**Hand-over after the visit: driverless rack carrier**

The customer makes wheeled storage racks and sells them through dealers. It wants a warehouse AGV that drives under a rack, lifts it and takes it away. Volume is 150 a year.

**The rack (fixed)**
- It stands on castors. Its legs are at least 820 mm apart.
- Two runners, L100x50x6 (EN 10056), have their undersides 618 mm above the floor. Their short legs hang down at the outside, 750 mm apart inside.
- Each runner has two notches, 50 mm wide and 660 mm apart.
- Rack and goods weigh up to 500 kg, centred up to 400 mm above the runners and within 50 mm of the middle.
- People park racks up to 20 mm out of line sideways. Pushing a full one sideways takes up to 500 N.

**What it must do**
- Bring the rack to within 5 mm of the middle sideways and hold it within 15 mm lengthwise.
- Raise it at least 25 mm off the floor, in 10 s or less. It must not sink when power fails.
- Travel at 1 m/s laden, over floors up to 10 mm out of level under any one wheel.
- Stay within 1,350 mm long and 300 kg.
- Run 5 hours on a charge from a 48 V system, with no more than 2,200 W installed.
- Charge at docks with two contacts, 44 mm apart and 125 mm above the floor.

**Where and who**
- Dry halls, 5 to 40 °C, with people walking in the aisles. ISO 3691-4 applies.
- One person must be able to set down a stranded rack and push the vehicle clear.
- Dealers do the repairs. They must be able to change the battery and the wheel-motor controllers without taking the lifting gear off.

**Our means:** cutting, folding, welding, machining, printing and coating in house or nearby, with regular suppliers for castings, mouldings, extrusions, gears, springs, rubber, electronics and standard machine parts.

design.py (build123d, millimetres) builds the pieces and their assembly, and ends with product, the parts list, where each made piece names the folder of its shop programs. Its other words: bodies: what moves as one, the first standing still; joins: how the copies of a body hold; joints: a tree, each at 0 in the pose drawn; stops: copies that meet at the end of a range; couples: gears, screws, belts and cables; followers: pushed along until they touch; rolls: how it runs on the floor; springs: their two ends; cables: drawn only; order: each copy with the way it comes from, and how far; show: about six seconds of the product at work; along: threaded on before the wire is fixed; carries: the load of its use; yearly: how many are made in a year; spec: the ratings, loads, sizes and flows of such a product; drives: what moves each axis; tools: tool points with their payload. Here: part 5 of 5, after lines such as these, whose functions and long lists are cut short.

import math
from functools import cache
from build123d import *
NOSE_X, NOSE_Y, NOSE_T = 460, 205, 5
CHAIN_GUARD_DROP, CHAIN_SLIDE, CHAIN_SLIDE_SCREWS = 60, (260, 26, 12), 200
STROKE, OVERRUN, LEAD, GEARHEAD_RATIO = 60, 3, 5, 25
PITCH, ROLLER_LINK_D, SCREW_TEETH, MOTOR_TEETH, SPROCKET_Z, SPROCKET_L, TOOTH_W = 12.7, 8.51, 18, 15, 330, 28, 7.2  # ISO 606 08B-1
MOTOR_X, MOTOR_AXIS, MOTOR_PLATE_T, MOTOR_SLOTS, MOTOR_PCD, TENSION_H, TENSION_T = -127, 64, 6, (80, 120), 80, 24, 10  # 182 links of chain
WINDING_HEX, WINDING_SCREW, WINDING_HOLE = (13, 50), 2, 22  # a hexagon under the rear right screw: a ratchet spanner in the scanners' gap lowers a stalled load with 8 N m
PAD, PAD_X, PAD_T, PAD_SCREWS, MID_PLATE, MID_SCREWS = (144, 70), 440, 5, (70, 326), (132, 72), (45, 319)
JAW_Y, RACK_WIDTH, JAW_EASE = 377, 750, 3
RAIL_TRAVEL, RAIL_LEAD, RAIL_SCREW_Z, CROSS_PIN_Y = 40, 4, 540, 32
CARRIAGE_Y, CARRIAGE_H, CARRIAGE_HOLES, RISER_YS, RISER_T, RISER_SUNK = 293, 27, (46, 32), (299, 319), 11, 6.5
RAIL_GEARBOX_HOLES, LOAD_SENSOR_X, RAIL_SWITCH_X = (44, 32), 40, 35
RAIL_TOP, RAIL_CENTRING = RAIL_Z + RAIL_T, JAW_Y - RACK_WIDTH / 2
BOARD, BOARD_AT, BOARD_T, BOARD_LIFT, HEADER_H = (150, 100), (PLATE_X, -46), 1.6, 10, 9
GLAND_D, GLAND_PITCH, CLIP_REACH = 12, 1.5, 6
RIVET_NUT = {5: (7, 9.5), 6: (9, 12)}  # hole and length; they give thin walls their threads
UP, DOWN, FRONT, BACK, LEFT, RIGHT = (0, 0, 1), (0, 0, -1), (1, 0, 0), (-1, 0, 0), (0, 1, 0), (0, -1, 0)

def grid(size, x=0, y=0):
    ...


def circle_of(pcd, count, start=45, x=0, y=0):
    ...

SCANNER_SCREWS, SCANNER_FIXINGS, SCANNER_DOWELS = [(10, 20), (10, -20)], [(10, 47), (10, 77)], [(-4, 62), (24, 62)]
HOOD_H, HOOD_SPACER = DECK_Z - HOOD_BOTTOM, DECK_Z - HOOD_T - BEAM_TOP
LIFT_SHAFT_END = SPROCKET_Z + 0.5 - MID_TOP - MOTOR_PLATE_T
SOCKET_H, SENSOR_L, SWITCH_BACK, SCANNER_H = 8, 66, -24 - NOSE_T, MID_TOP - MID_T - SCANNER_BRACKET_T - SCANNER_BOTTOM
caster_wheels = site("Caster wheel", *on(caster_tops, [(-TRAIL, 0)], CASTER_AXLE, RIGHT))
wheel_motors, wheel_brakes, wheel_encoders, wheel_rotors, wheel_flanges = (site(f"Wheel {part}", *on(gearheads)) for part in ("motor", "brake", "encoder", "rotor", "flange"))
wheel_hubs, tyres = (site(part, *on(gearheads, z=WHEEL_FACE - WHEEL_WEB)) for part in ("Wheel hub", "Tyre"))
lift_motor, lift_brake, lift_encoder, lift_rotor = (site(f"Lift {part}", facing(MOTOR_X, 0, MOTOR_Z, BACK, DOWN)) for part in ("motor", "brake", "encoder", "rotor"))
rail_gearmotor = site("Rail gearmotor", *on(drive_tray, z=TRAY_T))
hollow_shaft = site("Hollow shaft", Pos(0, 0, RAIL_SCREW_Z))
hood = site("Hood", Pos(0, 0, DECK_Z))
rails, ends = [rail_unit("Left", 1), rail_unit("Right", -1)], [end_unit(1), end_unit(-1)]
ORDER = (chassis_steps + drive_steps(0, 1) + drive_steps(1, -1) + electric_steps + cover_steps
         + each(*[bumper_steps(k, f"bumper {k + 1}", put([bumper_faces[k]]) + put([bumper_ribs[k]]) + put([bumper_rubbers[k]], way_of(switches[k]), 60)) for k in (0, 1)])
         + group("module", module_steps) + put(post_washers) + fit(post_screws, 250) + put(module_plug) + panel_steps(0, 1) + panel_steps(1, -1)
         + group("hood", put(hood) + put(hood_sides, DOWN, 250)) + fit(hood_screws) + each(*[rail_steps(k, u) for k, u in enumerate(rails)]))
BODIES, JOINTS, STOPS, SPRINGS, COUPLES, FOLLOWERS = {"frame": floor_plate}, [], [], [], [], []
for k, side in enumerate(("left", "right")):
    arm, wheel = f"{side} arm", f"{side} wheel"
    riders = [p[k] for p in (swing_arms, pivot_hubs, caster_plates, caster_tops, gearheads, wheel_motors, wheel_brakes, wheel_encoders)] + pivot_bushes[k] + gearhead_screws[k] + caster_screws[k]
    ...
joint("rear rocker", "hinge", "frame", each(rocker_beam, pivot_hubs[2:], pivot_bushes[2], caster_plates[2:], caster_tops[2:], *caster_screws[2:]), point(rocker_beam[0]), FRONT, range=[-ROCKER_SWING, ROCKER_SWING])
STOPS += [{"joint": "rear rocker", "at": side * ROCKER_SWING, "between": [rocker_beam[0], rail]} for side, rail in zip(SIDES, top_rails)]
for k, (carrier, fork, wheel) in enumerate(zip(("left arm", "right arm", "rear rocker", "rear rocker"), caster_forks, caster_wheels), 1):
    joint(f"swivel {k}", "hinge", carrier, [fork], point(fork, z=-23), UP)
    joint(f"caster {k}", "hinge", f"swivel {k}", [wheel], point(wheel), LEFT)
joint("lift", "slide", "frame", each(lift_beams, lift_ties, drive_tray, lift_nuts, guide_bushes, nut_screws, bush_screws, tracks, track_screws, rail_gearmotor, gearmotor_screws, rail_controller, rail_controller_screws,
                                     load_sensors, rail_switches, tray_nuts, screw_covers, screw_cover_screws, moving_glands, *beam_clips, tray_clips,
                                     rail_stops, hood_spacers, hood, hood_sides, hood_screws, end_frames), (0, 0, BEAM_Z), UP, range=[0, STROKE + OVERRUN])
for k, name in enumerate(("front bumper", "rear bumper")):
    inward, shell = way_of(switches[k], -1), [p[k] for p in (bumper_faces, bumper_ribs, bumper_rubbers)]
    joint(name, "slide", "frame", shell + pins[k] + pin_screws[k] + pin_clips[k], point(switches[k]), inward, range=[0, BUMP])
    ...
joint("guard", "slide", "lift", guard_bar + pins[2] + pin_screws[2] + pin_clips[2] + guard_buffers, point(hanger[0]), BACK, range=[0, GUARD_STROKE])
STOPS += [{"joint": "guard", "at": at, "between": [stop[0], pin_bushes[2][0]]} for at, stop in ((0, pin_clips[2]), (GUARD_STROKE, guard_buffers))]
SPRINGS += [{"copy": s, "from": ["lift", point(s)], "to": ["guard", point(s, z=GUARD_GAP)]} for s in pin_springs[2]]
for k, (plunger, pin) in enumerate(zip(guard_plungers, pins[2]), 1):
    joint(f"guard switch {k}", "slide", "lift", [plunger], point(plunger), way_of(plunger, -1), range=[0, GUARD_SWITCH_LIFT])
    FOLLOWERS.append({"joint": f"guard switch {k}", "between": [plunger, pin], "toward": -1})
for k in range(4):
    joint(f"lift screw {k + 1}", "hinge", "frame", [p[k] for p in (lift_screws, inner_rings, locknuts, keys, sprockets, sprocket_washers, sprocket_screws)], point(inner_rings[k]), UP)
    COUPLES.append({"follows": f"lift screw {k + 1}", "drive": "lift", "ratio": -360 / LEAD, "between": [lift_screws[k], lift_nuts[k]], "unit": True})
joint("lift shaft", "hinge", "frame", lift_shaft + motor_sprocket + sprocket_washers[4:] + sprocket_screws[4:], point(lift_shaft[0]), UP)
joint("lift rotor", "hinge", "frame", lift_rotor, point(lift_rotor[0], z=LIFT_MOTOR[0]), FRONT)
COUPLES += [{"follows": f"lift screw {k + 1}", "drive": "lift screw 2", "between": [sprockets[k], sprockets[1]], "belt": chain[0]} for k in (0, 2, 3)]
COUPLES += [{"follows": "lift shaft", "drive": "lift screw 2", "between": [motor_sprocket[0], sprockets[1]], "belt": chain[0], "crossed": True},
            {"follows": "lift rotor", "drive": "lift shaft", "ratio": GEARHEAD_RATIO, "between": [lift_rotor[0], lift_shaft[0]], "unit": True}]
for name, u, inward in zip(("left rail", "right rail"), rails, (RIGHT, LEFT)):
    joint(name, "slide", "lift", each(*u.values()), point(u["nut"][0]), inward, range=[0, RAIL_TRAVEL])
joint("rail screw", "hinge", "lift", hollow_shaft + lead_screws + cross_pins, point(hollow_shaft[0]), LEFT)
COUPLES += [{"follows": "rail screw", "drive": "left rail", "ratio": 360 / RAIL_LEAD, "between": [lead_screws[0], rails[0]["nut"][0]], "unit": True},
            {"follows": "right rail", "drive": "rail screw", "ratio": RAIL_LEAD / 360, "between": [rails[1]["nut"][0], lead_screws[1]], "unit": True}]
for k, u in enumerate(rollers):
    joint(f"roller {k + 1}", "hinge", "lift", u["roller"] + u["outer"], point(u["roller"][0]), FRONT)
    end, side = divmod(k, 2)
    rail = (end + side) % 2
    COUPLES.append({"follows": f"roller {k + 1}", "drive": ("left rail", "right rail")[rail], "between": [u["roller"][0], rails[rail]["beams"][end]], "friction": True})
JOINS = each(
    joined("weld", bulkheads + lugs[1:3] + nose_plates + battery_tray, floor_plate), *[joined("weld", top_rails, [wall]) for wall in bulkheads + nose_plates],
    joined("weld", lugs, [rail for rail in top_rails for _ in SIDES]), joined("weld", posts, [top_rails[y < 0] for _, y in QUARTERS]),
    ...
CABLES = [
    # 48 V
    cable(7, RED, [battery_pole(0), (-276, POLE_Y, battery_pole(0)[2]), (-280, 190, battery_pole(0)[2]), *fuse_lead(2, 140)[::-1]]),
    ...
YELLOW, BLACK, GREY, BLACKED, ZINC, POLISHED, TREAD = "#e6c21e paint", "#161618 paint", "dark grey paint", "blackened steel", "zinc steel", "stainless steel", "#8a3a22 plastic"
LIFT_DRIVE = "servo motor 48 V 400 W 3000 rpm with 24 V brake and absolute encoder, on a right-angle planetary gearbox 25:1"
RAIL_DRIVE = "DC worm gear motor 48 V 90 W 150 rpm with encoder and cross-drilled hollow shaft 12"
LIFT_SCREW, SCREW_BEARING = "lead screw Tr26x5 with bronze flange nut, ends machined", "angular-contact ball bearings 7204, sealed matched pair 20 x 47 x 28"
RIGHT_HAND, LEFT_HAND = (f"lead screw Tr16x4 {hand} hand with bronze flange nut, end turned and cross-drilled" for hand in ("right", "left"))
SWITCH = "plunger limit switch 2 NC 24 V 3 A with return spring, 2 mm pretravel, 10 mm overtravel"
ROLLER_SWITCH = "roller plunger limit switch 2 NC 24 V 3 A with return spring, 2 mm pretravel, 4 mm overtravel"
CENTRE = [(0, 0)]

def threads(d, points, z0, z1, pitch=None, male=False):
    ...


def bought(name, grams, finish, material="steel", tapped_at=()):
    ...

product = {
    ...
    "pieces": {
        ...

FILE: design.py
        "Plunger": bought(SWITCH, 8, "steel"),
        "Guard switch": bought(ROLLER_SWITCH, 55, "black plastic", "plastic", threads(12, CENTRE, -NOSE_T, 18, 1, True)),
        "Roller plunger": bought(ROLLER_SWITCH, 8, "steel"),
        "Battery": bought("LiFePO4 battery 48 V 40 Ah with BMS, protection and thermistor, 100 A, slide-in", 23000, "#2b4f8a paint"),
        "Battery socket": bought("floating blind-mate battery connector, 2 x 120 A and 4 signal pins", 220, "grey plastic", "plastic"),
        "Module socket": bought("modular heavy-duty panel socket: motor, brake, encoder, 48 V, 24 V, CAN and two Ethernet ways", 260, "aluminium", "aluminium"),
        "Module plug": bought("modular heavy-duty plug, keyed, with clip-on locking levers", 320, "aluminium", "aluminium"),
        "Servo drive": bought("servo drive 48 V 25 A, 60 A peak, CANopen, with STO, safe speed output and 24 V logic supply", 750, BLACK, "aluminium"),
        "Power block": bought("two-pole distribution block 125 A with four fused branches", 250, "grey plastic", "plastic"),
        "Main fuse": bought("panel fuse box 80 V DC with screwed lid: 80 A main way, 30 A charging way", 150, "black plastic", "plastic"),
        "Minus bar": bought("covered terminal bar 125 A", 90, "black plastic", "plastic"),
        "Control fuse": bought("fuse 10 A 58 V DC in a panel holder with screw cap, 22 mm barrel", 25, "black plastic", "plastic", threads(22, CENTRE, 0, -12, 1.5, True)),
        "Fuse holder nut": bought("plastic panel nut M22x1.5", 2, "black plastic", "plastic", threads(22, CENTRE, 0, -6, 1.5)),

        "Contactor": bought("DC contactor 100 A 48 V, coil 24 V, with precharge and mirror contact", 400, "black plastic", "plastic"),
        "Converter": bought("DC-DC converter 48 V to 24 V 300 W, fused input", 600, "aluminium", "aluminium"),
        "Vehicle controller": bought("AGV navigation controller 24 V 20 W, CANopen and Ethernet", 1100, "aluminium", "aluminium"),
        "Safety controller": bought("two-channel safety controller 24 V 6 W, PL d", 450, "yellow plastic", "plastic"),
        "Radio": bought("Wi-Fi client 24 V 5 W", 280, GREY, "aluminium"),
        "Gyro": bought("gyro sensor 24 V 1 W, CAN", 50, "red plastic", "plastic"),
        "Sensor hub": bought("CANopen sensor hub 24 V 8 A", 160, "black plastic", "plastic"),
        "Safety gateway": bought("Ethernet switch with safe inputs and outputs 24 V 5 W, PL d", 380, "yellow plastic", "plastic"),
        "Rail controller": bought("DC motor controller 48 V 10 A with 24 V logic supply, CANopen, with STO and six sensor inputs", 180, "aluminium", "aluminium"),
        "Antenna": bought("Wi-Fi puck antenna, M12 stud", 45, "black plastic", "plastic", threads(12, CENTRE, 0, -10, 1, True)),
        "Stop button": bought("emergency stop button head 40 mm, 22 mm barrel", 45, "red plastic", "plastic", threads(22, CENTRE, 0, -12, 1.5, True)),
        "Stop contacts": bought("stop switch contact block 2 NC 24 V 3 A with ring nut", 40, "black plastic", "plastic", threads(22, CENTRE, 0, -12, 1.5)),
        "Reset button": bought("reset push button head, 22 mm barrel", 25, "blue plastic", "plastic", threads(22, CENTRE, 0, -12, 1.5, True)),
        "Reset contacts": bought("reset switch contact block 1 NO 24 V 3 A with ring nut", 30, "black plastic", "plastic", threads(22, CENTRE, 0, -12, 1.5)),
        "Release key": bought("brake release key head, two stay-put positions, 22 mm barrel", 45, "nickel", "plastic", threads(22, CENTRE, 0, -12, 1.5, True)),
        "Release contacts": bought("key switch contact block 1 NO 1 NC 24 V 3 A with ring nut", 35, "black plastic", "plastic", threads(22, CENTRE, 0, -12, 1.5)),
        "Service socket": bought("shrouded charging socket 48 V 30 A with two 24 V pins and cap, 22 mm barrel", 50, "black plastic", "plastic", threads(22, CENTRE, 0, -12, 1.5, True)),
        "Socket terminals": bought("terminal housing 2 x 30 A and 2 x 3 A with ring nut", 35, "black plastic", "plastic", threads(22, CENTRE, 0, -12, 1.5)),
        "Edge trim": bought("clip-on edge trim for 5 mm plate, cut to length", 6, "black plastic", "PVC"),
        "Cable clip": bought("cable clip for two of 4 mm, adhesive back", 2, "black plastic", "PA6"),
        "Cable gland": bought("cable gland M12x1.5 for 3 to 6.5 mm", 4, "grey plastic", "PA6", threads(GLAND_D, CENTRE, 0, -8, GLAND_PITCH, True)),
        "Foam pad": bought("foam strip 30 x 6, adhesive back, 140 long", 4, "black rubber", "foam"),
        "Foam foot": bought("foam strip 30 x 25, adhesive back, 20 long", 2, "black rubber", "foam"),
        "Rivet nut": bought("rivet nut M5, flush head, grip 0.5 to 3", 1.3, ZINC, "steel", threads(5, CENTRE, -3.5, -RIVET_NUT[5][1])),
        "Rivet nut M6": bought("rivet nut M6, flush head, grip 0.5 to 3", 2.6, ZINC, "steel", threads(6, CENTRE, -3.5, -RIVET_NUT[6][1])),
        "Flanged screw": bought("flanged button screw M6 x 12, ISO 7380-2", 4, POLISHED, "stainless steel", threads(6, CENTRE, 0, -12, male=True)),
        "Shoulder screw": bought("slotted pan head shoulder screw DIN 923 M5 x 6", 5, ZINC, "steel", threads(5, CENTRE, 0, -7, male=True)),
        "Roller spacer": bought("spacer sleeve 10.2 x 14 x 4", 2, POLISHED, "stainless steel"),
        "Isolator knob": bought("isolator knob, 22 mm barrel", 40, "red plastic", "plastic", threads(22, CENTRE, 0, -12, 1.5, True)),
        "Isolator": bought("battery isolator switch 100 A 48 V with ring nut", 220, "black plastic", "plastic", threads(22, CENTRE, 0, -12, 1.5)),
        "Scanner": bought("safety laser scanner 270 deg 24 V 4 W, with measurement data over Ethernet", 350, "black plastic", "plastic", threads(5, SCANNER_SCREWS, 0, -9)),
        "Camera": bought("safety 3D time-of-flight camera 24 V 10 W, 70 x 55 deg, on a tilted foot", 260, "black plastic", "aluminium"),
        "Light bar": bought("RGB LED light bar 24 V 6 W, adhesive back", 110, "#ff5cf0 plastic", "plastic"),
        "Proximity switch": bought("inductive proximity sensor M12 24 V PNP, flush, range 4 mm", 30, "nickel", "brass", threads(12, CENTRE, 0, 10 - SENSOR_L, 1, True)),
        "Optical sensor": bought("diffuse optical sensor M12 24 V PNP", 30, "nickel", "brass", threads(12, CENTRE, 0, 10 - SENSOR_L, 1, True)),
        "Lift screw": bought(LIFT_SCREW, 750, "steel", "steel", threads(8, CENTRE, 0.5, 18.5) + threads(20, CENTRE, SPROCKET_L, SPROCKET_L + 10, 1, True)),
        "Lift nut": bought(LIFT_SCREW, 550, "bronze", "bronze"),
        "Screw bearing outer": bought(SCREW_BEARING, 140, "steel"),
        "Screw bearing inner": bought(SCREW_BEARING, 80, "steel"),
        "Locknut": bought("bearing locknut KM4 M20x1, self-locking", 20, "steel", "steel", threads(20, CENTRE, 0, 6, 1)),
        "Key": bought("parallel key DIN6885 5 x 5 x 20", 4, "steel"),
        "Screw sprocket": bought("sprocket 08B-1, 18 teeth, bore 17 with keyway", 560, BLACKED),
        "Motor sprocket": bought("sprocket 08B-1, 15 teeth, bore 19 with keyway", 330, BLACKED),
        "Chain": bought("roller chain 08B-1, 182 links", 1600, "steel"),
        "Guide bush": bought("flanged bronze guide bush 25 x 40 x 60 with wipers", 420, "bronze", "bronze"),
        "Lift gearhead": bought(LIFT_DRIVE, 2900, "aluminium", "aluminium", threads(6, circle_of(MOTOR_PCD, 4), 0, 12)),
        "Lift shaft": bought(LIFT_DRIVE, 750, "steel", "steel", threads(8, CENTRE, LIFT_SHAFT_END, LIFT_SHAFT_END + 18)),
        "Lift motor": bought(LIFT_DRIVE, 950, BLACK, "aluminium"),
        "Lift brake": bought(LIFT_DRIVE, 400, "aluminium", "aluminium"),
        "Lift encoder": bought(LIFT_DRIVE, 120, "black plastic", "plastic"),
        "Lift rotor": bought(LIFT_DRIVE, 450, "steel"),
        "Rail gearmotor": bought(RAIL_DRIVE, 1500, "aluminium", "aluminium", threads(5, grid(RAIL_GEARBOX_HOLES), 0, 10)),
        "Hollow shaft": bought(RAIL_DRIVE, 300, "steel"),
        "Left lead screw": bought(RIGHT_HAND, 400, "steel"),
        "Left lead nut": bought(RIGHT_HAND, 110, "bronze", "bronze"),
        "Right lead screw": bought(LEFT_HAND, 400, "steel"),
        "Right lead nut": bought(LEFT_HAND, 110, "bronze", "bronze"),
        "Track": bought("wide linear guide rail WER27 x 120", 560, "steel"),
        "Carriage": bought("wide linear guide ball carriage WEH27CA", 350, "steel", "steel", threads(6, grid(CARRIAGE_HOLES), CARRIAGE_H, CARRIAGE_H - 6)),
        "Hex spacer": bought("hex spacer M6 x 40, male-female", 25, ZINC, "steel", threads(6, CENTRE, 0, -8, male=True) + threads(6, CENTRE, HOOD_SPACER, HOOD_SPACER - 12)),
        "Long spacer": bought("hex spacer M6 x 60, male-female", 36, ZINC, "steel", threads(6, CENTRE, 0, -8, male=True) + threads(6, CENTRE, CHAIN_GUARD_DROP, CHAIN_GUARD_DROP - 12)),
        "Winding hex": bought("hex spacer M8 x 50, male-female", 55, ZINC, "steel", threads(8, CENTRE, 0, -14, male=True) + threads(8, CENTRE, WINDING_HEX[1], WINDING_HEX[1] - 16)),
        "Board spacer": bought("hex spacer M3 x 10, male-female", 2, "brass", "brass", threads(3, CENTRE, 0, -6, male=True) + threads(3, CENTRE, BOARD_LIFT, BOARD_LIFT - 6)),
        "Beam plug": bought("ribbed tube plug 70 x 30", 10, "black plastic", "LDPE"),
        "Arm plug": bought("ribbed tube plug 30 x 30", 5, "black plastic", "LDPE"),
        "Cross plug": bought("ribbed tube plug 80 x 40", 15, "black plastic", "LDPE"),
        "Roller bearing outer": {"bought": "BEARING 6000"},
        "Roller bearing inner": {"bought": "BEARING 6000"},
        "Wide washer M8": bought("wide washer DIN9021 for M8", 6, ZINC),
        "Cable lug": bought("ring terminal 6 mm2 for M6, angled", 4, "nickel", "copper"),
        "Spring washer M6": bought("conical spring washer for M6, pressed flat", 1, ZINC),
        "Washer M6": {"bought": "ISO7089 M6"},
        "Washer M8": {"bought": "ISO7089 M8"},
        "Pin clip": {"bought": "DIN6799 10"},
        "Thin nut M12": {"bought": "ISO4035 M12x1"},
        "Dowel 4x16": {"bought": "ISO2338 4x16"},
        "Dowel 4x24": {"bought": "ISO2338 4x24"},
        "Black screw M5x6": {"bought": "ISO7380 M5x6", "finish": BLACKED},
        "Black screw M5x16": {"bought": "ISO7380 M5x16", "finish": BLACKED},
        "Black screw M6x12": {"bought": "ISO7380 M6x12", "finish": BLACKED},
        "Button screw M5x16": {"bought": "ISO7380 M5x16", "finish": POLISHED},
        "Cover screw M5x8": {"bought": "ISO7380 M5x8", "finish": YELLOW},
        "Cover screw M5x12": {"bought": "ISO7380 M5x12", "finish": YELLOW},
        "Cover screw M6x12": {"bought": "ISO7380 M6x12", "finish": YELLOW},
        "Screw M3x6": {"bought": "ISO4762 M3x6"},
        "Screw M4x8": {"bought": "ISO4762 M4x8"},
        "Screw M4x10": {"bought": "ISO4762 M4x10"},
        "Screw M4x12": {"bought": "ISO4762 M4x12"},
        "Screw M4x16": {"bought": "ISO4762 M4x16"},
        "Screw M5x8": {"bought": "ISO4762 M5x8"},
        "Screw M5x10": {"bought": "ISO4762 M5x10"},
        "Screw M5x12": {"bought": "ISO4762 M5x12"},
        "Screw M5x14": {"bought": "ISO4762 M5x14"},
        "Screw M5x16": {"bought": "ISO4762 M5x16"},
        "Screw M5x18": {"bought": "ISO4762 M5x18"},
        "Screw M5x20": {"bought": "ISO4762 M5x20"},
        "Screw M6x10": {"bought": "ISO4762 M6x10"},
        "Screw M6x12": {"bought": "ISO4762 M6x12", "finish": POLISHED},
        "Screw M6x16": {"bought": "ISO4762 M6x16"},
        "Screw M6x18": {"bought": "ISO4762 M6x18"},
        "Screw M6x30": {"bought": "ISO4762 M6x30"},
        "Screw M8x16": {"bought": "ISO4762 M8x16"},
        "Screw M8x20": {"bought": "ISO4762 M8x20"},
        "Screw M8x25": {"bought": "ISO4762 M8x25"},
        "Screw M8x35": {"bought": "ISO4762 M8x35"},
        "Screw M10x25": {"bought": "ISO4762 M10x25"},
        "Screw M10x80": {"bought": "ISO4762 M10x80"},
        "Sunk screw M5x20": {"bought": "ISO10642 M5x20", "finish": BLACKED},
        "Sunk screw M5x25": {"bought": "ISO10642 M5x25", "finish": BLACKED},
        "Sunk screw M6x16": {"bought": "ISO10642 M6x16", "finish": BLACKED},
        "Sunk screw M8x20": {"bought": "ISO10642 M8x20", "finish": BLACKED},
    },
    "bodies": BODIES,
    "joins": JOINS,
    "joints": JOINTS,
    "stops": STOPS,
    "couples": COUPLES,
    "followers": FOLLOWERS,
    "springs": SPRINGS,
    "cables": CABLES,
    "rolls": {"along": list(FRONT), "wheels": [["left wheel", tyres[0]], ["right wheel", tyres[1]], *[[f"caster {k}", wheel] for k, wheel in enumerate(caster_wheels, 1)]]},
    "drives": [
        # 2.39 N m x 25 x 0.9 at the wheels; the controller ramps and corners at 1 m/s2 at most, and at 0.6 when laden
        *[{"joint": f"{side} wheel", "by": [wheel_motors[k], wheel_rotors[k]], "rated": 54, "peak": 150, "speed": 690, "brake": True} for k, side in enumerate(("left", "right"))],
        # 1.27 N m x 30 x 0.85, on a lead of 5 at an efficiency of 0.3, against 6 kN of load and lift; the drive allows no more than the rated current, and runs only while the scanners' fields are clear
        {"joint": "lift", "by": [lift_motor[0], lift_rotor[0]], "rated": 12000, "peak": 12000, "speed": 8.3, "brake": True},
        {"joint": "left rail", "by": [rail_gearmotor[0], hollow_shaft[0]], "rated": 1250, "peak": 2000, "speed": 10},
    ],
    # The load stands on the rails' six pads; the tool point is their middle, on the hood that rises with them
    "tools": [{"on": hood[0], "at": [0, 0, RAIL_TOP + PAD_T], "payload_kg": 500}],
    "carries": [{"on": [c for u in rails for c in u["pads"] + u["mid plate"]], "newtons": 4900}],
    "order": ORDER,
    "show": [
        {"move": {"left rail": RAIL_TRAVEL}, "seconds": 0.6},
        {"move": {"roll": 450}, "seconds": 1.1},
        {"move": {"left rail": RAIL_CENTRING}, "seconds": 0.6},
        {"move": {"left rail": RAIL_CENTRING + JAW_EASE}, "seconds": 0.2},
        {"move": {"lift": STROKE}, "seconds": 1},
        {"move": {"roll": 0}, "seconds": 1.1},
        {"move": {"lift": 0}, "seconds": 1},
        {"move": {"left rail": RAIL_TRAVEL}, "seconds": 0.6},
    ],
    "spec": {"grams": 250000, "size": [1195, 754, 592], "volts": 48, "watts": 2200},
}
